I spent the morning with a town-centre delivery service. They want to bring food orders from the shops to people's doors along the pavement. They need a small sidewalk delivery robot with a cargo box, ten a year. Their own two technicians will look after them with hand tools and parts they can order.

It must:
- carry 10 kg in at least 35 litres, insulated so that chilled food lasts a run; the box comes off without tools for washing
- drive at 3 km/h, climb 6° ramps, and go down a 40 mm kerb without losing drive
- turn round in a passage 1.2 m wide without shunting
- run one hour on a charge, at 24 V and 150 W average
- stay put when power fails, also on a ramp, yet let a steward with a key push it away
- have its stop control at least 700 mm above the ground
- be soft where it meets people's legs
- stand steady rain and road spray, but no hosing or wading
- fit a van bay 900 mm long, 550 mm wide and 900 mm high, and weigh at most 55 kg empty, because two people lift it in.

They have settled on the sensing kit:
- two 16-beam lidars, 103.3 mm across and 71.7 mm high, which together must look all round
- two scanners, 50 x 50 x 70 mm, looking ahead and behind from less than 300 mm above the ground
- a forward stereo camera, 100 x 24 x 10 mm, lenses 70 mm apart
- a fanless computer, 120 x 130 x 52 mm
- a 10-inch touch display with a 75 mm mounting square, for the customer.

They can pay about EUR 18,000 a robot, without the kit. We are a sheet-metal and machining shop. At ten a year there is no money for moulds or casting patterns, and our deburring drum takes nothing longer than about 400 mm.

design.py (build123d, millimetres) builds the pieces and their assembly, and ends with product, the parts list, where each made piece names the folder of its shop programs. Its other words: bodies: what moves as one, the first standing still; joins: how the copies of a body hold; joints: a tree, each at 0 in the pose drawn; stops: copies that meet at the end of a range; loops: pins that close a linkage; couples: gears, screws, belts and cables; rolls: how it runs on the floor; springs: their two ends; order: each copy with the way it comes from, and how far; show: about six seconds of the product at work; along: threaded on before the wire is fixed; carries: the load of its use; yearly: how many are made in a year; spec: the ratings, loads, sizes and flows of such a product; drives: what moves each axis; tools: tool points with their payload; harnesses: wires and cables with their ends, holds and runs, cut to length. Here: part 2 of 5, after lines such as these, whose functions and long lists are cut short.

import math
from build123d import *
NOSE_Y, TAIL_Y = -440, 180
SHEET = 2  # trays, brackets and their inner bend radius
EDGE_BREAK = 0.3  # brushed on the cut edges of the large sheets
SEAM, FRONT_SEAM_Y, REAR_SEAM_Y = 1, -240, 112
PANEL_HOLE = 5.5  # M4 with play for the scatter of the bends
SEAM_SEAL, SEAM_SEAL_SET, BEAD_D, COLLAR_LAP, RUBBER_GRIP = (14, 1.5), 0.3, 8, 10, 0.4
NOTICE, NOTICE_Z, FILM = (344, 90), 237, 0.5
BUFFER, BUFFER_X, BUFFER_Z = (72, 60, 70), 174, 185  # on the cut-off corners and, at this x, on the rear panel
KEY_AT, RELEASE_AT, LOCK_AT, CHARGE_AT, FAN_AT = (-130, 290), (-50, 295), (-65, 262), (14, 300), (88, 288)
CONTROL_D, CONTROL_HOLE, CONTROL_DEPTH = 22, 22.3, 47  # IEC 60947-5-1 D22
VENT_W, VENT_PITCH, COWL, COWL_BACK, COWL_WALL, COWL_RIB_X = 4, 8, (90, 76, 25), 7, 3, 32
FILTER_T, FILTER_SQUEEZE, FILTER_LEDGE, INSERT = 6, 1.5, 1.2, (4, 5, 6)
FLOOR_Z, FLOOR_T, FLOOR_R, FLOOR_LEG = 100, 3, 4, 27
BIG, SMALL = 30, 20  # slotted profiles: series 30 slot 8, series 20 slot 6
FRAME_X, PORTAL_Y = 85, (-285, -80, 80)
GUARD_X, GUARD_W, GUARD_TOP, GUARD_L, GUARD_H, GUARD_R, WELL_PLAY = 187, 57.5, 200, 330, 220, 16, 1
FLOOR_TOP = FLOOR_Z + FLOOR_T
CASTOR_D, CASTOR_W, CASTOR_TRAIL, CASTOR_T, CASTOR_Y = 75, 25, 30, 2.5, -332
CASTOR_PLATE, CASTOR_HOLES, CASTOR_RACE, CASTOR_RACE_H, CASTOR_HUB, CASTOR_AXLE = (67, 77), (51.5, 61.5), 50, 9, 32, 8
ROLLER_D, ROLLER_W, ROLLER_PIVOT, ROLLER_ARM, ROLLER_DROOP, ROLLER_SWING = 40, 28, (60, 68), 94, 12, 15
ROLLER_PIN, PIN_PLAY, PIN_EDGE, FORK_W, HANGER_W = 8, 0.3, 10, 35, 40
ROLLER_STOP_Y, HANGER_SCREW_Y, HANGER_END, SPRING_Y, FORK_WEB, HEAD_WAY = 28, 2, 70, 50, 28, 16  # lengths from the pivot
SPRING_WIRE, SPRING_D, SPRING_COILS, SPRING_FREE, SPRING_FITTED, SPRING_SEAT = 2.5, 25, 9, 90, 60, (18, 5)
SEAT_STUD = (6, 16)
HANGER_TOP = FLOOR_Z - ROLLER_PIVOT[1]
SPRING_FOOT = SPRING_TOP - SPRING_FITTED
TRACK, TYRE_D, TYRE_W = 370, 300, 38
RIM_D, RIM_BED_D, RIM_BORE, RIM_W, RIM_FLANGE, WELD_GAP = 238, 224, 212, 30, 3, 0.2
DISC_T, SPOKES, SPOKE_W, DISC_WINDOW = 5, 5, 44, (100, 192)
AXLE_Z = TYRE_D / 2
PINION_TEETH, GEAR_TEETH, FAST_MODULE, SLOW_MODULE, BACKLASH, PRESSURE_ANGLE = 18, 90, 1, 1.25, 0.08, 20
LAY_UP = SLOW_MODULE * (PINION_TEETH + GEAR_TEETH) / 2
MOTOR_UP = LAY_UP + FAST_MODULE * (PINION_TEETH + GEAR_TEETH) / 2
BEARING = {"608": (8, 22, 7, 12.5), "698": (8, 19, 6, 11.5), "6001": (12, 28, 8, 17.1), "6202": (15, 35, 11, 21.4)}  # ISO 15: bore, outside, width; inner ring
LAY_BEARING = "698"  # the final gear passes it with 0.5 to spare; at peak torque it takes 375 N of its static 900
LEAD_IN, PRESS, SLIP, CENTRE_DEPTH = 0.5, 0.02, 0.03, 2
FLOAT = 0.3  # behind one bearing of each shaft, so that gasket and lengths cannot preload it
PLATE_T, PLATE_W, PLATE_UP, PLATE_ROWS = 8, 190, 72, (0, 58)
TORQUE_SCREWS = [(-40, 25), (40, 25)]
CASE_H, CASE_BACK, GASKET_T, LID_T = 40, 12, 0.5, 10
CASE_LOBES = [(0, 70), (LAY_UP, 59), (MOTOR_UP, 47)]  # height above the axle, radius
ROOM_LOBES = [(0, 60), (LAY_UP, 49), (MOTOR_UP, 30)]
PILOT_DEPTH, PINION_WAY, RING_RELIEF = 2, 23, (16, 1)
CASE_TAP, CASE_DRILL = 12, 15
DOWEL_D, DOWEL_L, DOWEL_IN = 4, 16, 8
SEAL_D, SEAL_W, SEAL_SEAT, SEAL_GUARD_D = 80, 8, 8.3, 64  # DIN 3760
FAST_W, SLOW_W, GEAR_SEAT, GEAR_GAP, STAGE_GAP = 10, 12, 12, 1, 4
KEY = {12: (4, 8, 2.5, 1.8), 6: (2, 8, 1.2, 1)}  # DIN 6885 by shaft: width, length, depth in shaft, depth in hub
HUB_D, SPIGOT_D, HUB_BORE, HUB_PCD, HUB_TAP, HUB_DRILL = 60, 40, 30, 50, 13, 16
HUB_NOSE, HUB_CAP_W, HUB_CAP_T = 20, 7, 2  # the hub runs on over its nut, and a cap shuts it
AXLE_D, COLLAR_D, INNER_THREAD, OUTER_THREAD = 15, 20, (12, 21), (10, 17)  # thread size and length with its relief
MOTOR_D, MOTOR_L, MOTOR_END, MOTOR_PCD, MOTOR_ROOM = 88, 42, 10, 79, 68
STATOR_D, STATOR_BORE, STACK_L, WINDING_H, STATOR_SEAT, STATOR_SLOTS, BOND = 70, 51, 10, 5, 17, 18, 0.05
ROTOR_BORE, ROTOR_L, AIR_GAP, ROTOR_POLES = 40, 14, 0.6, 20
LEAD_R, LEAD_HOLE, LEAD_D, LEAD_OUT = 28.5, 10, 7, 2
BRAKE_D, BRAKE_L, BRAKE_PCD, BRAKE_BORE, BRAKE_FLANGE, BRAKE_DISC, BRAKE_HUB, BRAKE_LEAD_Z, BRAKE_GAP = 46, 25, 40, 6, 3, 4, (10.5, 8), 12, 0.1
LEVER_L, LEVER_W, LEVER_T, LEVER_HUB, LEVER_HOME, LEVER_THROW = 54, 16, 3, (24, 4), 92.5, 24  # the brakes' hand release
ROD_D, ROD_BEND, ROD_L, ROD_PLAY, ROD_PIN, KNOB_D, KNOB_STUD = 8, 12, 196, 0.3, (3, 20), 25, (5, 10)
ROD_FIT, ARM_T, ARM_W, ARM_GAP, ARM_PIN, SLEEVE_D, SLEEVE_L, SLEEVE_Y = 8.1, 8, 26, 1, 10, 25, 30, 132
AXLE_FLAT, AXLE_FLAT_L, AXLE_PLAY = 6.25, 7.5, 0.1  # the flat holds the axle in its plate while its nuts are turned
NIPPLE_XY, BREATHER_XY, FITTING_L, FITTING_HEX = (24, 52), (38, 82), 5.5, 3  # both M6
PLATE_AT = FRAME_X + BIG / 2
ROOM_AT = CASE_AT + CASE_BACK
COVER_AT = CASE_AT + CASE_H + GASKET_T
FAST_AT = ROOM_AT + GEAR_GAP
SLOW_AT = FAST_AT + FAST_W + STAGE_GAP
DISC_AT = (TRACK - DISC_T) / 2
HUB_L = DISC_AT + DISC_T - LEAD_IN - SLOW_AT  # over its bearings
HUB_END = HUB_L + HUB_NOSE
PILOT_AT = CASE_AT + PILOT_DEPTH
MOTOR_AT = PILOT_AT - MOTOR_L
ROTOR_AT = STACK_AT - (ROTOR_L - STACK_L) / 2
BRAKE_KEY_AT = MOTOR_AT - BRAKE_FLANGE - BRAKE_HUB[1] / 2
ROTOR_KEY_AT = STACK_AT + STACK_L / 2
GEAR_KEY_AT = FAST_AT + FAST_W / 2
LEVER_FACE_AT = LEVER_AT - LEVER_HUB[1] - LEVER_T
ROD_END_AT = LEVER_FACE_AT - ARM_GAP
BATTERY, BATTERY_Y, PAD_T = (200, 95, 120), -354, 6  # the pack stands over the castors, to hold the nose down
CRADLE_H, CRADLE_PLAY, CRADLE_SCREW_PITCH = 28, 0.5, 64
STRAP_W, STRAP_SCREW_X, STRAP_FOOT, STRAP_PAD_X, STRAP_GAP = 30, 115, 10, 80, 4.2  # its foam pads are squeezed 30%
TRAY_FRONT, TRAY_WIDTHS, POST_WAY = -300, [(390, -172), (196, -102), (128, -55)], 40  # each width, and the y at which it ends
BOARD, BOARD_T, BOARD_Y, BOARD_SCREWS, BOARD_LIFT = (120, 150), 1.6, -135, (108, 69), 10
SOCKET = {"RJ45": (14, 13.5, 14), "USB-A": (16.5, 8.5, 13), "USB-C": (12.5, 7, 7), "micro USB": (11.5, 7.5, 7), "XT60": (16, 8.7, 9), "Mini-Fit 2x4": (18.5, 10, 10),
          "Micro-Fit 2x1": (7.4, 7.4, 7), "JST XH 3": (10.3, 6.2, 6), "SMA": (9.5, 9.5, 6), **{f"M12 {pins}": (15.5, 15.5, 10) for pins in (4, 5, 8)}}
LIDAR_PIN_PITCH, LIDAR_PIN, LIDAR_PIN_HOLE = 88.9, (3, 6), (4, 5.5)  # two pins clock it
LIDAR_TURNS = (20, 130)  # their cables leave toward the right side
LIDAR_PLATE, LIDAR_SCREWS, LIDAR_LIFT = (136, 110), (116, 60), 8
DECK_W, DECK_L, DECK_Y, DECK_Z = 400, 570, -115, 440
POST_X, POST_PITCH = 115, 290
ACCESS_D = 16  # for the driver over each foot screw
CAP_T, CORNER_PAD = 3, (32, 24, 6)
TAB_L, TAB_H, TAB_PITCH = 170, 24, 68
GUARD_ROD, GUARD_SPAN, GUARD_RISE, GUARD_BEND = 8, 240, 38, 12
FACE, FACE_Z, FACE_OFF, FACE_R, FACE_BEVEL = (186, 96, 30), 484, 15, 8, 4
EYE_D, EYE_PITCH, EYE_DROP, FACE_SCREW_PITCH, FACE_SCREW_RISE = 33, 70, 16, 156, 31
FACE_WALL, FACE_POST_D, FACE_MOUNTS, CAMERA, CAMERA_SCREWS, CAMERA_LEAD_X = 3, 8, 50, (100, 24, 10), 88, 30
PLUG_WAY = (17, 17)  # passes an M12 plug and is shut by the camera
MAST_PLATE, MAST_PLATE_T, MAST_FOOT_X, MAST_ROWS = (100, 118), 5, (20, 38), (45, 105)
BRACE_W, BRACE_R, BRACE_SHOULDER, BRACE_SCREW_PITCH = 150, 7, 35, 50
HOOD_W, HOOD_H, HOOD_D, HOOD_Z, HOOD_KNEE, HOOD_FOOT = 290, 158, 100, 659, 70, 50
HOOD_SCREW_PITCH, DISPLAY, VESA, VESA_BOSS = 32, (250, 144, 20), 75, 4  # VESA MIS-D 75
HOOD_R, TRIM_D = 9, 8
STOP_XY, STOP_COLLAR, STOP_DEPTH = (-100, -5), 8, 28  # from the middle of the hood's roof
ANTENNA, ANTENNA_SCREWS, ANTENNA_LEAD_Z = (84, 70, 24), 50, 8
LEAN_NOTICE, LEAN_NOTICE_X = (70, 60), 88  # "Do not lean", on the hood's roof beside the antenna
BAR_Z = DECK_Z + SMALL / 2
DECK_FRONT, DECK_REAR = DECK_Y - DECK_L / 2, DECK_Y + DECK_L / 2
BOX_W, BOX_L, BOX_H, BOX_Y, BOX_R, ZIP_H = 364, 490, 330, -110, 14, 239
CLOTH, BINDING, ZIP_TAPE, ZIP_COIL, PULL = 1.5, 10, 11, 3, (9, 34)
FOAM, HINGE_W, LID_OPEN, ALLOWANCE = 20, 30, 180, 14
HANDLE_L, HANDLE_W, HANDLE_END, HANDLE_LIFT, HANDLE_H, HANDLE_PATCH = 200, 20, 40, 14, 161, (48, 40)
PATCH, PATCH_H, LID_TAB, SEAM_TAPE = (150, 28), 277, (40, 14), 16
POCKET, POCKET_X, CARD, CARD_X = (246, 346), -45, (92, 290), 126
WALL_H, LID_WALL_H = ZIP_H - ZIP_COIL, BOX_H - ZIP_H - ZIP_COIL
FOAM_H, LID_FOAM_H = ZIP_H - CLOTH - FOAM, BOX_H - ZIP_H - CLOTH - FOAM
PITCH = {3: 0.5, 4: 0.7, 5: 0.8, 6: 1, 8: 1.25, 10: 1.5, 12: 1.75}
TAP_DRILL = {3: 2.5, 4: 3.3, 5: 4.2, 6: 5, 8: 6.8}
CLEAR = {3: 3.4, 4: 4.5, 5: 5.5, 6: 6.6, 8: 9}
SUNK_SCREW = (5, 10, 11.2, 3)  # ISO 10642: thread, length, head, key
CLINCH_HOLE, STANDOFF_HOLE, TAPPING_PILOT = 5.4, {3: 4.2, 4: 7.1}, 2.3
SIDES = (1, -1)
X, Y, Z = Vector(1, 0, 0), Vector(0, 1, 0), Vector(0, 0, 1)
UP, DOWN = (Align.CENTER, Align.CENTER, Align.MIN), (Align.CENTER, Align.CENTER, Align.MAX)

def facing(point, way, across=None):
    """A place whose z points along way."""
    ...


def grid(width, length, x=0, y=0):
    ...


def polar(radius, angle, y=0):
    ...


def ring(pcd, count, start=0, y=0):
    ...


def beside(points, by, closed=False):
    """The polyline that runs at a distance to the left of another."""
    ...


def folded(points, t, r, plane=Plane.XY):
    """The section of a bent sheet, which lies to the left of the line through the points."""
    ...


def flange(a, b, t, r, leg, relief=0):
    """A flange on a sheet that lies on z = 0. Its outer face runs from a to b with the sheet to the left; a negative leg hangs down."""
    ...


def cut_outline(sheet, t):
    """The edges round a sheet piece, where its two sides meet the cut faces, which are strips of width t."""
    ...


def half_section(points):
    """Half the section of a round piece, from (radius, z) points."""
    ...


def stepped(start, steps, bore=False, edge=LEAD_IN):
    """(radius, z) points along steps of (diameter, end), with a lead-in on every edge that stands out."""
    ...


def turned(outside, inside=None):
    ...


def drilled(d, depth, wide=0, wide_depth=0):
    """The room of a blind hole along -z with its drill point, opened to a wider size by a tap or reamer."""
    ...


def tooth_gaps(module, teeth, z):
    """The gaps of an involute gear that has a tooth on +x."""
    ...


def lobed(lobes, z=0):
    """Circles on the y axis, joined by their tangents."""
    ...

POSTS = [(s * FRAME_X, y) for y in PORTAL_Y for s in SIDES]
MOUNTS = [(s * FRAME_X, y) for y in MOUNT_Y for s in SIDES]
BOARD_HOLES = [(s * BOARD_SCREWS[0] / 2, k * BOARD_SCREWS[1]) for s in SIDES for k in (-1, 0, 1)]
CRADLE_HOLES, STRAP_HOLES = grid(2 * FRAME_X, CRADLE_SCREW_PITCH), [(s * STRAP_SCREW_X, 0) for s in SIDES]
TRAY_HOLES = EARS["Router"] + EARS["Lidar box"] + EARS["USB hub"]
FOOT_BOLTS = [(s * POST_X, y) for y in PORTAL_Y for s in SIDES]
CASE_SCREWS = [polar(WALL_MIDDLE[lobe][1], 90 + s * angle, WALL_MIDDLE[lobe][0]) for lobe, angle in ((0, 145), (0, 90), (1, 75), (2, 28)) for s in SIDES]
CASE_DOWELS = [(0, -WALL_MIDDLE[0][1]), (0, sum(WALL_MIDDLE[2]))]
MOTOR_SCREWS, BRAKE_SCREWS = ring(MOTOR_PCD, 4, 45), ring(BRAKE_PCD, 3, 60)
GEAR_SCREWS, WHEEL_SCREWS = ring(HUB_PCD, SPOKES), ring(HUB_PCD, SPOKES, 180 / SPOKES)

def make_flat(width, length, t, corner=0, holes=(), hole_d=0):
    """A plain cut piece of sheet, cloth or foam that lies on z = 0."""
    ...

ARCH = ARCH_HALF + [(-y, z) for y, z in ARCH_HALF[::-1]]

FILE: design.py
def make_splash_guard():
    with BuildPart() as guard:
        extrude(folded(ARCH, SHEET, GUARD_R, Plane.YZ), amount=GUARD_W / 2, both=True)
        with Locations(*[(0, y) for y in PORTAL_Y[1:]]):
            Hole(CLEAR[5] / 2)
    return guard.part


def make_arch_seal():
    """A soft bead, pushed on the splash guard's outer edge, that the side and rear panels press on."""
    line = beside(ARCH, SHEET / 2)
    with BuildPart() as seal:
        with BuildLine():
            FilletPolyline(*[(GUARD_W / 2, *p) for p in line], radius=GUARD_R + SHEET / 2)
        with BuildSketch(Pos(GUARD_W / 2, *line[0])):
            Circle(BEAD_D / 2)
        sweep()
        add(make_splash_guard(), mode=Mode.SUBTRACT)
    return seal.part


# An anti-tip roller's pivot is the x axis. At a step down its spring gives way, and the tyres keep their grip; at the end of the slot the fork is solid.
ROLLER_AXLE = polar(ROLLER_ARM, -ROLLER_DROOP)


def make_roller_hanger():
    x, low = HANGER_W / 2, -PIN_EDGE
    with BuildPart() as hanger:
        extrude(folded([(x, low), (x, HANGER_TOP), (-x, HANGER_TOP), (-x, low)], SHEET, SHEET, Plane.XZ), amount=HANGER_END, both=True)
        with BuildSketch(Plane.YZ) as cheek:
            Polygon((low, HANGER_TOP), (low, low), (ROLLER_STOP_Y + PIN_EDGE, low), (HANGER_END, HANGER_TOP / 2), (HANGER_END, HANGER_TOP), align=None)
            fillet(cheek.vertices().sort_by(Axis.Y)[:3], ROLLER_PIN)
            with Locations((0, 0), (ROLLER_STOP_Y, 0)):
                Circle((ROLLER_PIN + PIN_PLAY) / 2, mode=Mode.SUBTRACT)
        extrude(amount=x, both=True, mode=Mode.INTERSECT)
        for d, places in ((CLEAR[6], (HANGER_SCREW_Y, SPRING_Y)), (HEAD_WAY, [PORTAL_Y[2] - ROLLER_PIVOT[0]])):
            with Locations(*[(0, y) for y in places]):
                Hole(d / 2)
    return hanger.part


def make_roller_fork():
    x, web, (axle_y, axle_z) = FORK_W / 2, SPRING_FOOT - SHEET, ROLLER_AXLE
    low, end = web + 2 * SHEET, axle_y + PIN_EDGE
    spare = math.degrees(PIN_PLAY / 2 / ROLLER_STOP_Y)
    with BuildPart() as fork:
        extrude(folded([(-x, PIN_EDGE), (-x, web), (x, web), (x, PIN_EDGE)], SHEET, SHEET, Plane.XZ), amount=end, both=True)
        with BuildSketch(Plane.YZ) as cheek:
            Polygon((-PIN_EDGE, PIN_EDGE), (-PIN_EDGE, -PIN_EDGE), (ROLLER_STOP_Y, low), (end, low), (end, axle_z + PIN_EDGE), (ROLLER_STOP_Y + PIN_EDGE, PIN_EDGE), align=None)
            fillet(cheek.vertices(), ROLLER_PIN)
            with Locations((SPRING_Y, web + SHEET)):
                Rectangle(FORK_WEB, 2 * SHEET)
            with Locations((0, 0), ROLLER_AXLE):
                Circle((ROLLER_PIN + PIN_PLAY) / 2, mode=Mode.SUBTRACT)
            with BuildLine(mode=Mode.PRIVATE):
                swing = CenterArc((0, 0), ROLLER_STOP_Y, spare - ROLLER_SWING, ROLLER_SWING - 2 * spare)
            SlotArc(swing, ROLLER_PIN + PIN_PLAY, mode=Mode.SUBTRACT)
        extrude(amount=x, both=True, mode=Mode.INTERSECT)
        with Locations((0, SPRING_Y)):
            Hole(SEAT_STUD[0] / 2)
    return fork.part


def make_spring_seat():
    return make_ring(CLEAR[6], *SPRING_SEAT)


def make_battery_cradle():
    """A channel across both rails, with an ear at each end for the strap. With the nose panel and the strap off, the pack lifts out to the front."""
    x, y = BATTERY[0] / 2, BATTERY[1] / 2 + CRADLE_PLAY + SHEET
    with BuildPart() as cradle:
        with BuildSketch():
            Rectangle(2 * x, 2 * (y - 2 * SHEET))
            RectangleRounded(2 * (STRAP_SCREW_X + STRAP_FOOT), STRAP_W, 2 * SHEET)
        extrude(amount=SHEET)
        for s in SIDES:
            add(flange((s * x, s * y), (-s * x, s * y), SHEET, SHEET, CRADLE_H))
        for d, places in ((CLEAR[5], CRADLE_HOLES), (CLINCH_HOLE, STRAP_HOLES)):
            with Locations(*places):
                Hole(d / 2)
    return cradle.part


def make_battery_strap():
    x, top = BATTERY[0] / 2 + CRADLE_PLAY, PAD_T + BATTERY[2] + STRAP_GAP
    half = [(x, top), (x, 0), (STRAP_SCREW_X + STRAP_FOOT, 0)]
    with BuildPart() as strap:
        extrude(folded([*[(-x, z) for x, z in half[::-1]], *half], SHEET, SHEET, Plane.XZ), amount=STRAP_W / 2, both=True)
        with Locations(*STRAP_HOLES):
            Hole(PANEL_HOLE / 2)
    return strap.part


def make_electronics_tray():
    starts = [TRAY_FRONT] + [end for _, end in TRAY_WIDTHS]
    half = [(width / 2, y) for start, (width, end) in zip(starts, TRAY_WIDTHS) for y in (start, end)]
    with BuildPart() as tray:
        with BuildSketch() as outline:
            Polygon(*half, *[(-x, y) for x, y in half[::-1]], align=None)
            fillet(outline.vertices(), 3 * SHEET)
            with Locations(*POSTS[:2]):
                RectangleRounded(POST_WAY, POST_WAY, 2 * SHEET, mode=Mode.SUBTRACT)
        extrude(amount=SHEET)
        for d, places in ((CLEAR[5], MOUNTS), (CLINCH_HOLE, TRAY_HOLES), (STANDOFF_HOLE[3], [(x, y + BOARD_Y) for x, y in BOARD_HOLES])):
            with Locations(*places):
                Hole(d / 2)
    return tray.part


def make_power_board():
    return make_flat(*BOARD, BOARD_T, holes=BOARD_HOLES, hole_d=3.2)


# ---------------------------------------------------------------- Drive unit: z points out along the axle, y is up

PLATE_HOLES = [(s * PORTAL_Y[2], y) for s in SIDES for y in PLATE_ROWS]


def tip_d(module, teeth):
    return module * (teeth + 2)


def relief(thread):
    """Diameter and width of a thread's undercut."""
    return round(thread - 1.45 * PITCH[thread], 1), 2 * PITCH[thread]


AXLE_SHANK = (PLATE_AT + 1 - ROOM_AT, SLOW_AT + HUB_L - 1 - ROOM_AT)  # it ends short of both washers
AXLE = stepped(AXLE_SHANK[0] - INNER_THREAD[1], [
    (INNER_THREAD[0], AXLE_SHANK[0] - relief(INNER_THREAD[0])[1]), (relief(INNER_THREAD[0])[0], AXLE_SHANK[0]), (AXLE_D - SLIP, 0), (COLLAR_D, SLOW_AT - ROOM_AT),
    (AXLE_D, AXLE_SHANK[1]), (relief(OUTER_THREAD[0])[0], AXLE_SHANK[1] + relief(OUTER_THREAD[0])[1]), (OUTER_THREAD[0], AXLE_SHANK[1] + OUTER_THREAD[1])])
HUB = stepped(0, [(SPIGOT_D - SLIP, SLOW_W), (HUB_D, DISC_AT - SLOW_AT), (SPIGOT_D - SLIP, HUB_END)], edge=1)
HUB_INSIDE = stepped(0, [(BEARING["6202"][1] - PRESS, BEARING["6202"][2]), (HUB_BORE, HUB_L - BEARING["6202"][2]), (BEARING["6202"][1] - PRESS, HUB_L),
                         (BEARING["6202"][1] + SLIP, HUB_END)], bore=True)
SPACER_L = HUB_L - 2 * BEARING["6202"][2]
SPACER, SPACER_INSIDE = stepped(0, [(COLLAR_D, SPACER_L)]), stepped(0, [(AXLE_D + 0.2, SPACER_L)], bore=True)
SLOW_PINION = (SLOW_AT - LEAD_IN - ROOM_AT, SLOW_AT + SLOW_W + LEAD_IN - ROOM_AT)
LAYSHAFT = stepped(-BEARING[LAY_BEARING][2], [
    (BEARING[LAY_BEARING][0], 0), (GEAR_SEAT + PRESS, FAST_AT + FAST_W - ROOM_AT), (GEAR_SEAT + 6, SLOW_PINION[0]), (tip_d(SLOW_MODULE, PINION_TEETH), SLOW_PINION[1]),
    (GEAR_SEAT, COVER_AT - ROOM_AT), (BEARING[LAY_BEARING][0], COVER_AT - ROOM_AT + BEARING[LAY_BEARING][2])])
FAST_PINION = (FAST_AT - LEAD_IN - PILOT_AT, FAST_AT + FAST_W + LEAD_IN - PILOT_AT)
TAIL_BEARING_AT = MOTOR_AT + MOTOR_END - BEARING["608"][2]
MOTOR_SHAFT = stepped(BRAKE_KEY_AT - BRAKE_BORE - PILOT_AT, [
    (BRAKE_BORE - SLIP, TAIL_BEARING_AT - 1 - PILOT_AT), (BEARING["608"][0], MOTOR_END - MOTOR_L), (GEAR_SEAT, BEARING["6001"][2]),
    (GEAR_SEAT + 3, FAST_PINION[0]), (tip_d(FAST_MODULE, PINION_TEETH), FAST_PINION[1])])
ROTOR_HUB = stepped(0, [(ROTOR_BORE - SLIP, ROTOR_L), (ROTOR_BORE + 4, ROTOR_L + 2), (GEAR_SEAT + 5, PILOT_AT - ROTOR_AT)], edge=0.3)
ROTOR_HUB_INSIDE = stepped(0, [(GEAR_SEAT - PRESS, PILOT_AT - ROTOR_AT)], bore=True, edge=0.3)
HOUSING = stepped(0, [(MOTOR_D + 1, MOTOR_L - 2 * PILOT_DEPTH), (MOTOR_D - SLIP, MOTOR_L)], edge=0.3)
HOUSING_INSIDE = stepped(0, [(RING_RELIEF[0], MOTOR_END - BEARING["608"][2] - FLOAT), (BEARING["608"][1], MOTOR_END), (MOTOR_ROOM, MOTOR_L - STATOR_SEAT), (STATOR_D + BOND, MOTOR_L)], bore=True, edge=0.3)
FAST_GEAR, FAST_GEAR_INSIDE = stepped(0, [(tip_d(FAST_MODULE, GEAR_TEETH), FAST_W)]), stepped(0, [(GEAR_SEAT, FAST_W)], bore=True)
SLOW_GEAR, SLOW_GEAR_INSIDE = stepped(0, [(tip_d(SLOW_MODULE, GEAR_TEETH), SLOW_W)]), stepped(0, [(SPIGOT_D, SLOW_W)], bore=True)
RIM_HALF = [(RIM_BORE / 2, RIM_W / 2 - 2 * RIM_FLANGE), (RIM_BED_D / 2 - 1, RIM_W / 2), (RIM_D / 2, RIM_W / 2), (RIM_D / 2, RIM_W / 2 - RIM_FLANGE), (RIM_BED_D / 2, RIM_W / 2 - RIM_FLANGE)]
RIM_SECTION = RIM_HALF + [(r, -z) for r, z in RIM_HALF[::-1]]


def centre_hole(z, way):
    return half_section([(0, z), (CENTRE_DEPTH * math.tan(math.radians(30)), z), (0, z + way * CENTRE_DEPTH)])


def shaft_keyway(d, z):
    width, length, depth, _ = KEY[d]
    with BuildSketch(Plane((d / 2 - depth, 0, z), x_dir=Z, z_dir=X)) as slot:
        SlotOverall(length, width)
    return slot.sketch


def hub_keyway(d):
    width, _, _, depth = KEY[d]
    with BuildSketch() as slot:
        Rectangle(d / 2 + depth, width, align=(Align.MIN, Align.CENTER))
    return slot.sketch


def make_axle_plate():
    with BuildPart() as plate:
        with BuildSketch(), Locations((0, PLATE_UP)):
            RectangleRounded(PLATE_W, PLATE_UP + AXLE_Z - FLOOR_TOP, PLATE_T, align=(Align.CENTER, Align.MAX))
        extrude(amount=PLATE_T)
        with BuildSketch():  # D hole for the axle's flat
            Circle(AXLE_D / 2 + AXLE_PLAY)
            with Locations((AXLE_FLAT + AXLE_PLAY + AXLE_D / 2, 0)):
                Rectangle(AXLE_D, AXLE_D, mode=Mode.SUBTRACT)
        extrude(amount=PLATE_T, mode=Mode.SUBTRACT)
        with Locations(*PLATE_HOLES, *TORQUE_SCREWS):
            Hole(CLEAR[6] / 2)
    return plate.part


def make_gear_case():
    """Teeth and seal lip are greased, and 60 g of NLGI 2 lithium EP grease, which stay below the hub's bore, go in before the cover goes on; the nipple tops it up."""
    with BuildPart() as case:
        extrude(lobed(CASE_LOBES), amount=CASE_H, dir=Z)
        extrude(lobed(ROOM_LOBES, CASE_BACK), amount=CASE_H, dir=Z, mode=Mode.SUBTRACT)
        Hole(AXLE_D / 2)
        with Locations(*TORQUE_SCREWS, BREATHER_XY):
            Hole(6 / 2)
        with Locations((0, LAY_UP, CASE_BACK)):
            add(bearing_seat(LAY_BEARING), mode=Mode.SUBTRACT)
        with Locations((0, MOTOR_UP)):
            Hole(PINION_WAY / 2)
            Cylinder(MOTOR_D / 2, PILOT_DEPTH, align=UP, mode=Mode.SUBTRACT)
        with Locations(facing((0, MOTOR_UP, PILOT_DEPTH), -Z)):
            add(bearing_seat("6001"), mode=Mode.SUBTRACT)
        with Locations(*[Pos(x, y, CASE_H) for x, y in CASE_SCREWS], *[facing((x, y + MOTOR_UP, PILOT_DEPTH), -Z) for x, y in MOTOR_SCREWS]):
            add(drilled(TAP_DRILL[4], CASE_DRILL, 4, CASE_TAP), mode=Mode.SUBTRACT)
        with Locations(*[(x, y, CASE_H) for x, y in CASE_DOWELS]):
            add(drilled(DOWEL_D - 0.2, DOWEL_IN + 2, DOWEL_D, DOWEL_IN), mode=Mode.SUBTRACT)
    return case.part


def bearing_seat(number, deeper=0):
    """The room of a bearing below z = 0, with a lead-in and a relief behind the inner ring."""
    _, outside, width, _ = BEARING[number]
    r, width, (relief_d, relief_h) = outside / 2, width + deeper, RING_RELIEF
    with BuildPart() as seat:
        revolve(half_section([(0, 0), (r + LEAD_IN, 0), (r, -LEAD_IN), (r, -width), (relief_d / 2, -width), (relief_d / 2, -width - relief_h), (0, -width - relief_h)]), Axis.Z)
    return seat.part


def make_case_gasket():
    with BuildPart() as gasket:
        extrude(lobed(CASE_LOBES), amount=GASKET_T, dir=Z)
        extrude(lobed(ROOM_LOBES), amount=GASKET_T, dir=Z, mode=Mode.SUBTRACT)
        with Locations(*CASE_SCREWS, *CASE_DOWELS):
            Hole(CLEAR[4] / 2)
    return gasket.part


def make_gear_cover():
    with BuildPart() as cover:
        extrude(lobed(CASE_LOBES), amount=LID_T, dir=Z)
        Hole(SEAL_GUARD_D / 2)
        Cylinder(SEAL_D / 2, SEAL_SEAT, align=UP, mode=Mode.SUBTRACT)
        Cone(SEAL_D / 2 + LEAD_IN, SEAL_D / 2, LEAD_IN, align=UP, mode=Mode.SUBTRACT)
        with Locations(facing((0, LAY_UP, 0), -Z)):
            add(bearing_seat(LAY_BEARING, FLOAT), mode=Mode.SUBTRACT)
        with Locations(*CASE_SCREWS):
            Hole(CLEAR[4] / 2)
        with Locations(*CASE_DOWELS):
            Hole((DOWEL_D + SLIP) / 2)
        with Locations(NIPPLE_XY):
            Hole(6 / 2)
    return cover.part


def make_axle():
    with BuildPart() as axle:
        revolve(turned(AXLE), Axis.Z)
        revolve(centre_hole(AXLE[-1][1], -1), Axis.Z, mode=Mode.SUBTRACT)
        with Locations((AXLE_FLAT + AXLE_D / 2, 0, AXLE_SHANK[0])):
            Box(AXLE_D, AXLE_D, AXLE_FLAT_L, align=UP, mode=Mode.SUBTRACT)
    return axle.part


def make_wheel_hub():
    with BuildPart() as hub:
        revolve(turned(HUB, HUB_INSIDE), Axis.Z)
        with Locations(*[facing((x, y, SLOW_W), -Z) for x, y in GEAR_SCREWS], *[Pos(x, y, DISC_AT - SLOW_AT) for x, y in WHEEL_SCREWS]):
            add(drilled(TAP_DRILL[5], HUB_DRILL, 5, HUB_TAP), mode=Mode.SUBTRACT)
    return hub.part


def make_bearing_spacer():
    with BuildPart() as spacer:
        revolve(turned(SPACER, SPACER_INSIDE), Axis.Z)
    return spacer.part


def make_layshaft():
    with BuildPart() as shaft:
        revolve(turned(LAYSHAFT), Axis.Z)
        extrude(tooth_gaps(SLOW_MODULE, PINION_TEETH, SLOW_PINION[0]), amount=SLOW_PINION[1] - SLOW_PINION[0], dir=Z, mode=Mode.SUBTRACT)
        extrude(shaft_keyway(GEAR_SEAT, GEAR_KEY_AT - ROOM_AT), amount=GEAR_SEAT, mode=Mode.SUBTRACT)
    return shaft.part


def make_motor_shaft():
    with BuildPart() as shaft:
        revolve(turned(MOTOR_SHAFT), Axis.Z)
        revolve(centre_hole(MOTOR_SHAFT[0][1], 1), Axis.Z, mode=Mode.SUBTRACT)
        extrude(tooth_gaps(FAST_MODULE, PINION_TEETH, FAST_PINION[0]), amount=FAST_PINION[1] - FAST_PINION[0], dir=Z, mode=Mode.SUBTRACT)
        for d, at in ((GEAR_SEAT, ROTOR_KEY_AT), (BRAKE_BORE, BRAKE_KEY_AT)):
            extrude(shaft_keyway(d, at - PILOT_AT), amount=d, mode=Mode.SUBTRACT)
    return shaft.part


def make_first_gear():
    with BuildPart() as gear:
        revolve(turned(FAST_GEAR, FAST_GEAR_INSIDE), Axis.Z)
        extrude(tooth_gaps(FAST_MODULE, GEAR_TEETH, 0), amount=FAST_W, dir=Z, mode=Mode.SUBTRACT)
        extrude(hub_keyway(GEAR_SEAT), amount=FAST_W, mode=Mode.SUBTRACT)
    return gear.part


def make_final_gear():
    with BuildPart() as gear:
        revolve(turned(SLOW_GEAR, SLOW_GEAR_INSIDE), Axis.Z)
        with Locations(*GEAR_SCREWS):
            Hole(CLEAR[5] / 2)
        extrude(tooth_gaps(SLOW_MODULE, GEAR_TEETH, 0), amount=SLOW_W, dir=Z, mode=Mode.SUBTRACT)
    return gear.part


def make_rotor_hub():
    with BuildPart() as hub:
        revolve(turned(ROTOR_HUB, ROTOR_HUB_INSIDE), Axis.Z)
        extrude(hub_keyway(GEAR_SEAT), amount=PILOT_AT - ROTOR_AT, mode=Mode.SUBTRACT)
    return hub.part


def make_motor_housing():
    with BuildPart() as housing:
        revolve(turned(HOUSING, HOUSING_INSIDE), Axis.Z)
        for d, places in ((CLEAR[4], MOTOR_SCREWS), (3, BRAKE_SCREWS), (LEAD_HOLE, [(LEAD_R, 0)])):
            with Locations(*places):
                Hole(d / 2)
    return housing.part


def make_brake_flange():
    """The steel face that the brake's disc rubs on."""
    with BuildPart() as plate:
        with BuildSketch():
            Circle(BRAKE_D / 2)
            with Locations(*BRAKE_SCREWS):
                Circle(1.5 * CLEAR[3])
        extrude(amount=BRAKE_FLANGE)
        Hole(BRAKE_BORE)
        with Locations(*BRAKE_SCREWS):
            Hole(CLEAR[3] / 2)
    return plate.part


ROD_PINS = [Pos(ROD_PLAY + ROD_PIN[0] / 2 - LEVER_FACE_AT, 0), facing((ROD_END_AT - ARM_T / 2, 0), Y), Pos(RELEASE_AT[0], SLEEVE_Y)]  # beside the right lever, through the arm, through the sleeve
LEVER_EYE = Vector(0, *polar(LEVER_L, LEVER_HOME, AXLE_Z + MOTOR_UP))
ROD_WAY = (Vector(0, TAIL_Y, RELEASE_AT[1]) - LEVER_EYE).normalized()
ARM_PIN_HOLE = facing((0, 0, ARM_T / 2), (ROD_WAY.Y, ROD_WAY.Z))


def make_release_rod():
    """Its short leg lies on the x axis, in the right brake lever's eye, and carries the arm; the long one runs to the knob behind the rear panel."""
    x = RELEASE_AT[0]
    with BuildPart() as rod:
        with BuildLine():
            FilletPolyline((ROD_END_AT, 0), (x, 0), (x, ROD_L), radius=ROD_BEND)
        with BuildSketch(Plane.YZ.offset(ROD_END_AT)):
            Circle(ROD_D / 2)
        sweep()
        with Locations(facing((x, ROD_L, 0), Y)):
            add(drilled(TAP_DRILL[5], GUARD_DRILL, 5, GUARD_TAP), mode=Mode.SUBTRACT)
        with Locations(*ROD_PINS):
            Cylinder(ROD_PIN[0] / 2, ROD_PIN[1], mode=Mode.SUBTRACT)
    return rod.part


def make_release_arm():
    """The two like brakes face each other, so the left lever hangs down where the right one stands up. This arm reaches down to it from the rod."""
    ends = [(0, 2 * polar(LEVER_L, angle)[1]) for angle in (-90, LEVER_THROW - LEVER_HOME)]
    middle, travel = (ends[0][1] + ends[1][1]) / 2, math.dist(*ends) + 2 * ARM_GAP
    with BuildPart() as arm:
        with BuildSketch():
            SlotCenterPoint((0, (middle - travel / 2) / 2), (0, 0), ARM_W)
            with Locations((0, middle)):
                SlotCenterToCenter(travel, ARM_PIN + PIN_PLAY, rotation=90, mode=Mode.SUBTRACT)
        extrude(amount=ARM_T)
        Hole(ROD_FIT / 2)
        with Locations(ARM_PIN_HOLE):
            Hole(ROD_PIN[0] / 2)
    return arm.part


def make_rod_sleeve():
    """The lock's cam stands behind it until the key is turned. Pulled, it lies in the cam's way, so that the key stays in until the brakes are on again."""
    with BuildPart() as sleeve:
        Cylinder(SLEEVE_D / 2, SLEEVE_L)
        Hole(ROD_FIT / 2)
        with Locations(facing((0, 0), Y)):
            Hole(ROD_PIN[0] / 2)
    return sleeve.part


def make_wheel_rim():
    with BuildPart() as rim:
        revolve(half_section(RIM_SECTION), Axis.Z)
    return rim.part


def make_wheel_disc():
    with BuildPart() as disc:
        Cylinder(RIM_BORE / 2 - WELD_GAP, DISC_T, align=UP)
        with BuildSketch() as windows:
            Circle(DISC_WINDOW[1] / 2)
            Circle(DISC_WINDOW[0] / 2, mode=Mode.SUBTRACT)
            with PolarLocations(RIM_BORE / 4, SPOKES):
                Rectangle(RIM_BORE / 2, SPOKE_W, mode=Mode.SUBTRACT)
            fillet(windows.vertices(), DISC_T)
        extrude(amount=DISC_T, mode=Mode.SUBTRACT)
        Hole((SPIGOT_D + 0.2) / 2)
        with Locations(*WHEEL_SCREWS):
            Hole(CLEAR[5] / 2)
    return disc.part


# ---------------------------------------------------------------- Deck

GUARD_PLACES = [Pos(s * (DECK_W - SMALL) / 2, 0) * Rot(0, 0, 90) for s in SIDES] + [Pos(0, s * (DECK_L - SMALL) / 2) for s in SIDES]
GUARD_FEET = [tuple((at * Pos(s * GUARD_SPAN / 2, 0)).position)[:2] for at in GUARD_PLACES for s in SIDES]
GUARD_TAP, GUARD_DRILL = 12, 15
EYES = [(s * EYE_PITCH / 2, -EYE_DROP) for s in SIDES]
FACE_HOLES = [(s * FACE_SCREW_PITCH / 2, FACE_SCREW_RISE) for s in SIDES]
FACE_FEET = [(s * FACE_MOUNTS / 2, BAR_Z - FACE_Z) for s in SIDES]
FACE_FOOT_T, FACE_FOOT, FACE_RIB_X, FACE_RIB_H, PRINT_PLAY = 5, (120, 18), 56, 14, 0.4
CAMERA_HOLES = [(s * CAMERA_SCREWS / 2, -EYE_DROP) for s in SIDES]
MAST_FEET, MAST_HOLES = [(s * x, SMALL / 2) for s in SIDES for x in MAST_FOOT_X], [(0, y) for y in MAST_ROWS]
REAR_BAR_Y = DECK_Y + POST_PITCH / 2
BRACE_L = DECK_REAR - REAR_BAR_Y + SMALL / 2
BRACE_FEET = [(k * BRACE_SCREW_PITCH, REAR_BAR_Y - DECK_REAR) for k in (-1, 0, 1)]
HOOD_HOLES = [(0, k * HOOD_SCREW_PITCH) for k in range(-2, 3)]


def make_deck_plate(edge=EDGE_BREAK):
    x = DECK_W / 2 + SHEET
    with BuildPart() as plate:
        add(make_flat(DECK_W - 2 * SHEET, DECK_L - 2 * SHEET, SHEET, 2 * SHEET, GUARD_FEET, CLEAR[5]))
        with Locations(*[(x, y - DECK_Y) for x, y in FOOT_BOLTS]):
            Hole(ACCESS_D / 2)
        with BuildSketch(), Locations((0, DECK_L / 2)):  # room for the mast brace
            RectangleRounded(BRACE_W + 2 * SEAM, 2 * (BRACE_L + SEAM), SHEET)
        extrude(amount=SHEET, mode=Mode.SUBTRACT)
        if edge:
            chamfer(cut_outline(plate.part, SHEET), edge)
        for s in SIDES:
            with BuildPart() as tab:
                add(flange((s * x, -s * TAB_L / 2), (s * x, s * TAB_L / 2), SHEET, SHEET, -TAB_H))
                if edge:  # all but its root
                    chamfer(cut_outline(tab.part, SHEET).sort_by_distance((0, 0, 0))[2:], edge)
        with BuildSketch(Plane.YZ), Locations((0, -SMALL / 2)), GridLocations(TAB_PITCH, 0, 3, 1):
            Circle(CLEAR[4] / 2)
        extrude(amount=x, both=True, mode=Mode.SUBTRACT)
    return plate.part


def make_guard_rail():
    x = GUARD_SPAN / 2
    with BuildPart() as rail:
        with BuildLine(Plane.XZ):
            FilletPolyline((-x, 0), (-x, GUARD_RISE), (x, GUARD_RISE), (x, 0), radius=GUARD_BEND)
        with BuildSketch(), Locations((-x, 0)):
            Circle(GUARD_ROD / 2)
        sweep()
        with Locations(*[facing((s * x, 0, 0), -Z) for s in SIDES]):
            add(drilled(TAP_DRILL[5], GUARD_DRILL, 5, GUARD_TAP), mode=Mode.SUBTRACT)
    return rail.part

def make_face_shell():
    """The white unit's front. Its back plate lies on z = 0, and it looks along z."""
    width, height, depth = FACE
    with BuildPart() as shell:
        for wall, mode in ((0, Mode.ADD), (FACE_WALL, Mode.SUBTRACT)):
            with BuildPart(mode=mode) as block:
                with BuildSketch(Plane.XY.offset(FACE_WALL)):
                    RectangleRounded(width - 2 * wall, height - 2 * wall, FACE_R - wall)
                extrude(amount=depth - FACE_WALL - wall)
                chamfer(block.edges().group_by(Axis.Z)[-1], FACE_BEVEL - wall / 2)
        with Locations(*[(x, y, depth) for x, y in EYES]):
            Cylinder(EYE_D / 2 + FACE_WALL, FACE_WALL + SHEET, align=DOWN)
            CounterBoreHole(EYE_D / 2 - FACE_WALL, EYE_D / 2 + PRINT_PLAY, SHEET)
        with Locations(*FACE_HOLES):
            Hole(CLEAR[3] / 2)
    return shell.part


def make_face_back():
    width, height, depth = FACE
    with BuildPart() as back:
        add(make_flat(width, height, FACE_WALL, FACE_R, CAMERA_HOLES, CLEAR[3]))
        with BuildSketch(Plane.XY.offset(FACE_WALL)):  # the lip that centres the shell
            for inset, mode in ((FACE_WALL + PRINT_PLAY, Mode.ADD), (FACE_WALL + PRINT_PLAY + SHEET, Mode.SUBTRACT)):
                RectangleRounded(width - 2 * inset, height - 2 * inset, FACE_R - inset, mode=mode)
        extrude(amount=FACE_WALL)
        chamfer(back.edges().group_by(Axis.Z)[-1], LEAD_IN)
        with Locations(*[(x, y, depth - FACE_WALL) for x, y in FACE_HOLES]):
            Cylinder(FACE_POST_D / 2, depth - FACE_WALL, align=DOWN)
            Cylinder(TAPPING_PILOT / 2, 10, align=DOWN, mode=Mode.SUBTRACT)
        with Locations(*[(s * FACE_RIB_X, 0, FACE_WALL) for s in SIDES]):
            Box(FACE_WALL, height - 3 * FACE_WALL, FACE_RIB_H, align=UP)
        with Locations((0, BAR_Z - FACE_Z, -FACE_OFF)):
            add(make_flat(*FACE_FOOT, FACE_OFF, FACE_WALL))
        with Locations(*[(x, y, FACE_WALL) for x, y in FACE_FEET]):
            CounterBoreHole(CLEAR[4] / 2, CLEAR[4], FACE_OFF + FACE_WALL - FACE_FOOT_T)
        with BuildSketch(), Locations((CAMERA_LEAD_X, -EYE_DROP)):
            RectangleRounded(*PLUG_WAY, 1)
        extrude(amount=FACE_WALL, mode=Mode.SUBTRACT)
    return back.part


def make_eye_window():
    with BuildPart() as window:
        Cylinder(EYE_D / 2, SHEET, align=UP)
    return window.part


def make_mast_plate():
    width, height = MAST_PLATE
    half = [(width / 2, 0), (width / 2, SMALL), (SMALL / 2, height)]
    with BuildPart() as plate:
        with BuildSketch() as outline:
            Polygon(*half, *[(-x, y) for x, y in half[::-1]], align=None)
            fillet(outline.vertices(), MAST_PLATE_T)
        extrude(amount=MAST_PLATE_T)
        with Locations(*MAST_FEET, *MAST_HOLES):
            Hole(CLEAR[5] / 2)
    return plate.part


def make_mast_brace():
    """Its foot lies under the box, on the deck's rear bar and rear cross bar, so that a push on the hood twists neither. The origin is on the deck's rear top edge."""
    t, top, (d, _, head, _) = MAST_PLATE_T, MAST_PLATE[1] - SMALL, SUNK_SCREW
    half = [(BRACE_W / 2, 0), (BRACE_W / 2, BRACE_SHOULDER), (SMALL, top)]
    with BuildPart() as brace:
        extrude(folded([(-BRACE_L, 0), (0, 0), (0, top)], t, BRACE_R, Plane.YZ), amount=BRACE_W / 2, both=True)
        with BuildSketch(Plane.XZ) as outline:
            Polygon(*half, *[(-x, z) for x, z in half[::-1]], align=None)
            fillet(outline.vertices().sort_by(Axis.Y)[2:], 2 * t)
        extrude(amount=BRACE_L, mode=Mode.INTERSECT)
        with Locations(*[(x, y, t) for x, y in BRACE_FEET]):
            CounterSinkHole(CLEAR[d] / 2, head / 2, counter_sink_angle=90)
        with Locations(*[facing((0, 0, z - SMALL), Y) for z in MAST_ROWS]):
            Hole(CLEAR[5] / 2)
    return brace.part


HOOD_EDGE = [(-HOOD_H / 2, HOOD_FOOT), (HOOD_H / 2 - HOOD_KNEE, HOOD_D)]  # the corners of a side's free edge


def make_sun_hood():
    """Roof and sides are one round-cornered channel, and the back folds down from the roof. The back lies on z = 0 and the roof is at +y."""
    x, y, bend = HOOD_W / 2, HOOD_H / 2, 2 * SHEET
    roof = facing((0, y, HOOD_D / 2), Y, -X)
    with BuildPart() as hood:
        extrude(folded([(x, -y), (x, y), (-x, y), (-x, -y)], SHEET, HOOD_R), amount=HOOD_D, dir=Z)
        with BuildSketch(Plane.YZ) as side:
            Polygon((-y, bend), (y, bend), (y, HOOD_D), *HOOD_EDGE[::-1], align=None)
            fillet(side.vertices().sort_by(Axis.X)[:3], HOOD_R + SHEET / 2)
        extrude(amount=x, both=True, mode=Mode.INTERSECT)
        with Locations(facing((0, y, 0), -Y, X)):
            add(flange((-x, 0), (x, 0), SHEET, SHEET, HOOD_H, relief=HOOD_R + bend))
        with Locations(*HOOD_HOLES, *grid(VESA, VESA)):
            Hole(CLEAR[4] / 2)
        for d, places in ((CLEAR[4], [(s * ANTENNA_SCREWS / 2, 0) for s in SIDES]), (CONTROL_HOLE, [STOP_XY])):
            with Locations(*[roof * Pos(*p) for p in places]):
                Cylinder(d / 2, 4 * SHEET, mode=Mode.SUBTRACT)
    return hood.part


def make_lidar_plate():
    with BuildPart() as plate:
        add(make_flat(*LIDAR_PLATE, SHEET, SHEET, grid(*LIDAR_SCREWS), CLEAR[4]))
        Hole(CLEAR[6] / 2)
        with Locations(*[p for turn in LIDAR_TURNS for p in ring(LIDAR_PIN_PITCH, 2, turn)]):
            Hole(LIDAR_PIN[0] / 2)
    return plate.part


# ---------------------------------------------------------------- Cargo box

INNER_W, INNER_L = BOX_W - 2 * CLOTH, BOX_L - 2 * CLOTH
FLATS = {  # width, length, thickness, corner radius
    "Panel foam": (INNER_W - 4 * CLOTH, INNER_L - 4 * CLOTH, FOAM, BOX_R - 3 * CLOTH),
    "Side foam": (BOX_L - 2 * BOX_R, FOAM_H, FOAM),
    "End foam": (INNER_W - 2 * FOAM, FOAM_H, FOAM),
    "Lid side foam": (BOX_L - 2 * BOX_R, LID_FOAM_H, FOAM),
    "Lid end foam": (INNER_W - 2 * FOAM, LID_FOAM_H, FOAM),
    "Seam tape": (SEAM_TAPE, ZIP_H - ZIP_TAPE - BINDING, CLOTH),
    "Lid seam tape": (SEAM_TAPE, BOX_H - ZIP_H - HINGE_W / 2 - BINDING, CLOTH),
    "Handle patch": (*HANDLE_PATCH, CLOTH, 2),
    "Lid tab": (*LID_TAB, CLOTH, 2),
    "Lid hinge": (BOX_L - 2 * BOX_R, HINGE_W, CLOTH),
    "Lid patch": (*PATCH, CLOTH, 2),
    "Document sleeve": (*POCKET, FILM, 14),
    "Route card": (*CARD, FILM, 2),
    "Notice plate": (*NOTICE, FILM, 2),
    "Lean notice": (*LEAN_NOTICE, FILM, 2),
    "Leg buffer": (*BUFFER, 10),
    "Corner pad": (*CORNER_PAD, 3),
    "Battery pad": (2 * FRAME_X - 20, BATTERY[1] - 10, PAD_T, 5),
    "Strap pad": (STRAP_W, STRAP_W, PAD_T),
    "Inlet filter": (COWL[0] - 2 * COWL_WALL, COWL[1] - 2 * SHEET, FILTER_T, SHEET),  # open-cell foam
}


def make_box_panel():
    """Floor or roof. Its seam allowance, clipped at the corners, turns up inside the wall: the seam runs through binding, wall and allowance."""
    corners, r = [(i * INNER_W / 2, j * INNER_L / 2) for i, j in ((1, -1), (1, 1), (-1, 1), (-1, -1))], BOX_R - CLOTH
    with BuildPart() as panel:
        with BuildSketch():
            RectangleRounded(INNER_W, INNER_L, r)
            with GridLocations(INNER_W, 0, 2, 1):
                Rectangle(4 * CLOTH, INNER_L - 2 * r, mode=Mode.SUBTRACT)
            with GridLocations(0, INNER_L, 1, 2):
                Rectangle(INNER_W - 2 * r, 4 * CLOTH, mode=Mode.SUBTRACT)
        extrude(amount=CLOTH)
        for a, b in zip(corners, corners[1:] + corners[:1]):
            add(flange(a, b, CLOTH, CLOTH, ALLOWANCE, relief=BOX_R))
    return panel.part


def make_box_half(height, out=0):
    """Cloth that runs from the middle of one end of the box round a side to the middle of the other."""
    x, y = BOX_W / 2 + out, BOX_L / 2 + out
    with BuildPart() as half:
        extrude(folded([(0, -y), (x, -y), (x, y), (0, y)], CLOTH, BOX_R - CLOTH + out), amount=height, dir=Z)
    return half.part


def make_box_wall():
    return make_box_half(WALL_H)


def make_lid_wall():
    """One strip right round the lid; its ends meet over the hinge."""
    x, y = BOX_W / 2, BOX_L / 2
    with BuildPart() as wall:
        extrude(folded([(-x, -SEAM / 2), (-x, -y), (x, -y), (x, y), (-x, y), (-x, SEAM / 2)], CLOTH, BOX_R - CLOTH), amount=LID_WALL_H, dir=Z)
    return wall.part


def make_edge_binding():
    return make_box_half(BINDING, CLOTH)


def make_box_handle():
    x = HANDLE_L / 2
    half = [(x - HANDLE_END - 2 * HANDLE_LIFT, HANDLE_LIFT), (x - HANDLE_END, 0), (x, 0)]
    with BuildPart() as handle:
        extrude(folded([*[(-x, z) for x, z in half[::-1]], *half], CLOTH, BOX_R, Plane.XZ), amount=HANDLE_W / 2, both=True)
    return handle.part


# ---------------------------------------------------------------- Bought units


def make_zip_half(way):
    """One tape of the zip with its coil, above or below z = 0."""
    with BuildPart() as half:
        for t, height in ((1, ZIP_TAPE), (ZIP_COIL, ZIP_COIL)):
            x, y, start = BOX_W / 2 + t, BOX_L / 2 + t, BOX_R - BOX_W / 2
            extrude(folded([(start, -y), (x, -y), (x, y), (start, y)], t, BOX_R), amount=height, dir=Z * way)
    return half.part


def make_zip_pull():
    width, length = PULL
    with BuildPart() as pull:
        Box(width + 3, 3 * ZIP_COIL, ZIP_COIL, align=UP)
        with BuildSketch(), Locations((0, -length / 2)):
            RectangleRounded(width, length, 3)
            with Locations((0, -length / 4)):
                Circle(width / 4, mode=Mode.SUBTRACT)
        extrude(amount=2)
    return pull.part


def make_tyre():
    crown = (TYRE_D - TYRE_W) / 2  # as stretched into the rim's bed; it is sold 3% smaller
    with BuildPart() as tyre:
        with BuildSketch(Plane.XZ):
            with Locations((crown, 0)):
                Circle(TYRE_W / 2)
                with PolarLocations(TYRE_W / 2, 4, -36, 96):  # tread grooves
                    Rectangle(3, 1.5, mode=Mode.SUBTRACT)
            Rectangle(RIM_D, TYRE_W, mode=Mode.SUBTRACT)
            with Locations((RIM_BED_D / 2, 0)):
                Rectangle(TYRE_W / 2, RIM_W - 2 * RIM_FLANGE, align=(Align.MIN, Align.CENTER))
        revolve(axis=Axis.Z)
    return tyre.part


def make_ring(bore, outside, width):
    with BuildPart() as part:
        Cylinder(outside / 2, width, align=UP)
        Hole(bore / 2)
    return part.part


def make_inner_ring(number):
    bore, _, width, split_d = BEARING[number]
    return make_ring(bore, split_d, width)


def make_outer_ring(number):
    _, outside, width, split_d = BEARING[number]
    return make_ring(split_d + 0.1, outside, width)


def make_hub_seal():
    r, outer = HUB_D / 2, SEAL_D / 2  # as fitted; it is sold 0.3 larger outside, with a tighter lip
    with BuildPart() as seal:
        revolve(half_section([(r + 1, 0), (outer, 0), (outer, SEAL_W), (outer - 2, SEAL_W), (outer - 2, 2), (r + 3, 2), (r + 3, SEAL_W - 1), (r, SEAL_W - 1.5), (r, SEAL_W - 2.5)]), Axis.Z)
    return seal.part


def make_hub_cap():
    d = BEARING["6202"][1] + RUBBER_GRIP
    with BuildPart() as cap:
        revolve(turned(stepped(-HUB_CAP_W, [(d, 0)])), Axis.Z)
        with Locations((0, 0, -HUB_CAP_T)):
            Cylinder(d / 2 - HUB_CAP_T, HUB_CAP_W, align=DOWN, mode=Mode.SUBTRACT)
    return cap.part


def make_key(shaft):
    width, length, _, _ = KEY[shaft]
    with BuildPart() as key:
        with BuildSketch():
            SlotOverall(length, width)
        extrude(amount=width)
    return key.part


def make_motor_stator():
    with BuildPart() as stack:
        add(make_ring(STATOR_BORE, STATOR_D, STACK_L))
        with PolarLocations(STATOR_BORE / 2, STATOR_SLOTS):
            Box(2.4, 1.2, STACK_L, align=UP, mode=Mode.SUBTRACT)
    return stack.part


def make_motor_winding():
    """The coil ends on one face of the stack."""
    with BuildPart() as winding:
        add(make_ring(STATOR_BORE + 2.6, STATOR_D - 4, WINDING_H))
        with Locations((0, 0, WINDING_H)), PolarLocations(STATOR_D / 2 - WINDING_H, STATOR_SLOTS):
            Box(2 * WINDING_H, 1, 1.5 * WINDING_H, mode=Mode.SUBTRACT)
    return winding.part


def make_hall_board():
    """The sensor board on the coil ends, with the first length of the motor's cable."""
    with BuildPart() as board:
        add(make_ring(ROTOR_BORE + 2, STATOR_D - 4, BOARD_T))
        with PolarLocations(ROTOR_BORE / 2 + 3, 3, 156, 72):
            Box(3, 4, 2, align=DOWN)
        with Locations(MOTOR_LEAD):
            Cylinder(LEAD_D / 2, MOTOR_LEAD.position.Z, align=DOWN)
    return board.part


def make_motor_rotor():
    with BuildPart() as rotor:
        add(make_ring(ROTOR_BORE, STATOR_BORE - 2 * AIR_GAP, ROTOR_L))
        with PolarLocations(STATOR_BORE / 2 - AIR_GAP, ROTOR_POLES):
            Box(5, 0.5, ROTOR_L, align=UP, mode=Mode.SUBTRACT)
    return rotor.part


def make_brake_body():
    with BuildPart() as body:
        add(make_ring(BRAKE_HUB[0] + 1, BRAKE_D, BRAKE_L))
        Cylinder(BRAKE_D, BRAKE_DISC + 2 * BRAKE_GAP, align=UP, mode=Mode.SUBTRACT)
        with Locations(*BRAKE_SCREWS):
            Cylinder(2.5, BRAKE_L, align=UP)
            Hole(1.6)
    return body.part


def make_brake_lever():
    """Its cam lifts the armature. It has a detent at both ends of its throw, and a switch, with leads of its own, that is open while it is thrown."""
    hub_d, hub_h = LEVER_HUB
    with BuildPart() as lever:
        Cylinder(hub_d / 2, hub_h + LEVER_T, align=UP)
        with BuildSketch(Plane.XY.offset(hub_h)):
            SlotCenterPoint((LEVER_L / 2, 0), (LEVER_L, 0), LEVER_W)
        extrude(amount=LEVER_T)
        with Locations((LEVER_L, 0)):
            Hole((ROD_D + ROD_PLAY) / 2)
    return lever.part


def make_fitting(flats, head):
    with BuildPart() as fitting:
        revolve(turned([*shank(6, FITTING_L), *[(r, FITTING_HEX + z) for r, z in head]]), Axis.Z)
        with BuildSketch():
            RegularPolygon(flats / 2, 6, major_radius=False)
        extrude(amount=FITTING_HEX)
        Cylinder(1.25, FITTING_L, align=DOWN, mode=Mode.SUBTRACT)
    return fitting.part


def make_grease_nipple():
    return make_fitting(7, [(3, 0), (2.45, 1.4), (2.45, 2.8), (3.25, 3.8), (3.25, 4.9), (1.6, 7.5)])


def make_breather():
    return make_fitting(8, [(3.5, 0), (3, 4)])


def make_brake_disc():
    with BuildPart() as disc:
        Cylinder(BRAKE_PCD / 2 - 3.5, BRAKE_DISC, align=UP)
        Cylinder(BRAKE_HUB[0] / 2, BRAKE_HUB[1], align=UP)
        Hole(BRAKE_BORE / 2)
        extrude(hub_keyway(BRAKE_BORE), amount=BRAKE_HUB[1], mode=Mode.SUBTRACT)
    return disc.part


CASTOR_CROWN = -CASTOR_T - CASTOR_RACE_H
CASTOR_WHEEL = facing((0, CASTOR_TRAIL, CASTOR_D / 2 - FLOOR_Z), X)


def make_castor_plate():
    with BuildPart() as plate:
        with Locations((0, 0, -CASTOR_T)):
            add(make_flat(*CASTOR_PLATE, CASTOR_T, 6, grid(*CASTOR_HOLES), 8.2))
            Cone(0.46 * CASTOR_RACE, 0.36 * CASTOR_RACE, CASTOR_RACE_H / 2 - 0.1, align=DOWN)  # upper ball race
            Cylinder(5, CASTOR_RACE_H + CASTOR_T + 0.2, align=DOWN)  # king pin
        with Locations((0, 0, CASTOR_CROWN - CASTOR_T - 0.2)):
            Cone(5, 7.5, 2.4, align=DOWN)
    return plate.part


def make_castor_fork():
    x, axle, race = CASTOR_HUB / 2 + CASTOR_T, CASTOR_WHEEL.position.Z, CASTOR_RACE / 2
    with BuildPart() as fork:
        extrude(folded([(x, -FLOOR_Z), (x, CASTOR_CROWN), (-x, CASTOR_CROWN), (-x, -FLOOR_Z)], CASTOR_T, 1.5 * CASTOR_T, Plane.XZ), amount=CASTOR_D, both=True)
        with BuildSketch(Plane.YZ):
            Polygon((race, CASTOR_CROWN), (-race, CASTOR_CROWN), (-race, CASTOR_CROWN - CASTOR_RACE_H), (CASTOR_TRAIL - 7, axle - 7), (CASTOR_TRAIL + 10, axle + 2), align=None)
            with Locations((CASTOR_TRAIL, axle)):
                Circle(1.3 * CASTOR_AXLE)
        extrude(amount=CASTOR_D, both=True, mode=Mode.INTERSECT)
        with Locations((0, 0, CASTOR_CROWN)):  # lower ball race
            Cone(race, 0.46 * CASTOR_RACE, CASTOR_RACE_H / 2, align=UP)
            Cylinder(5.1, 2 * CASTOR_RACE_H, mode=Mode.SUBTRACT)
        with Locations(CASTOR_WHEEL):
            Cylinder(CASTOR_AXLE / 2, 2 * x)
        for s in SIDES:  # the axle bolt's head and nut
            with BuildSketch(Plane(CASTOR_WHEEL).offset(s * x)):
                RegularPolygon(6.5, 6, major_radius=False)
            extrude(amount=s * 4)
    return fork.part


def make_small_wheel(d, width, hub, axle):
    with BuildPart() as wheel:
        Cylinder(d / 2, width)
        fillet(wheel.edges().filter_by(GeomType.CIRCLE), 4)
        with Locations(*[(0, 0, s * width / 2) for s in SIDES]):
            Cylinder(d / 3, 0.6 * width, mode=Mode.SUBTRACT)
        Cylinder(axle + 1, hub - 0.4)
        Hole(axle / 2 + 0.1)
    return wheel.part


def make_castor_wheel():
    return make_small_wheel(CASTOR_D, CASTOR_W, CASTOR_HUB, CASTOR_AXLE)


def make_roller_wheel():
    return make_small_wheel(ROLLER_D, ROLLER_W, FORK_W - 2 * SHEET, ROLLER_PIN)


def socket_room(kind):
    """The room of a socket below z = 0, round the carrier of its contacts."""
    width, height, depth = SOCKET[kind]
    with BuildPart() as room:
        Box(width, height, depth, align=DOWN)
        with Locations((0, 0, -1)):
            Box(0.7 * width, height / 4, depth, align=DOWN, mode=Mode.SUBTRACT)
    return room.part
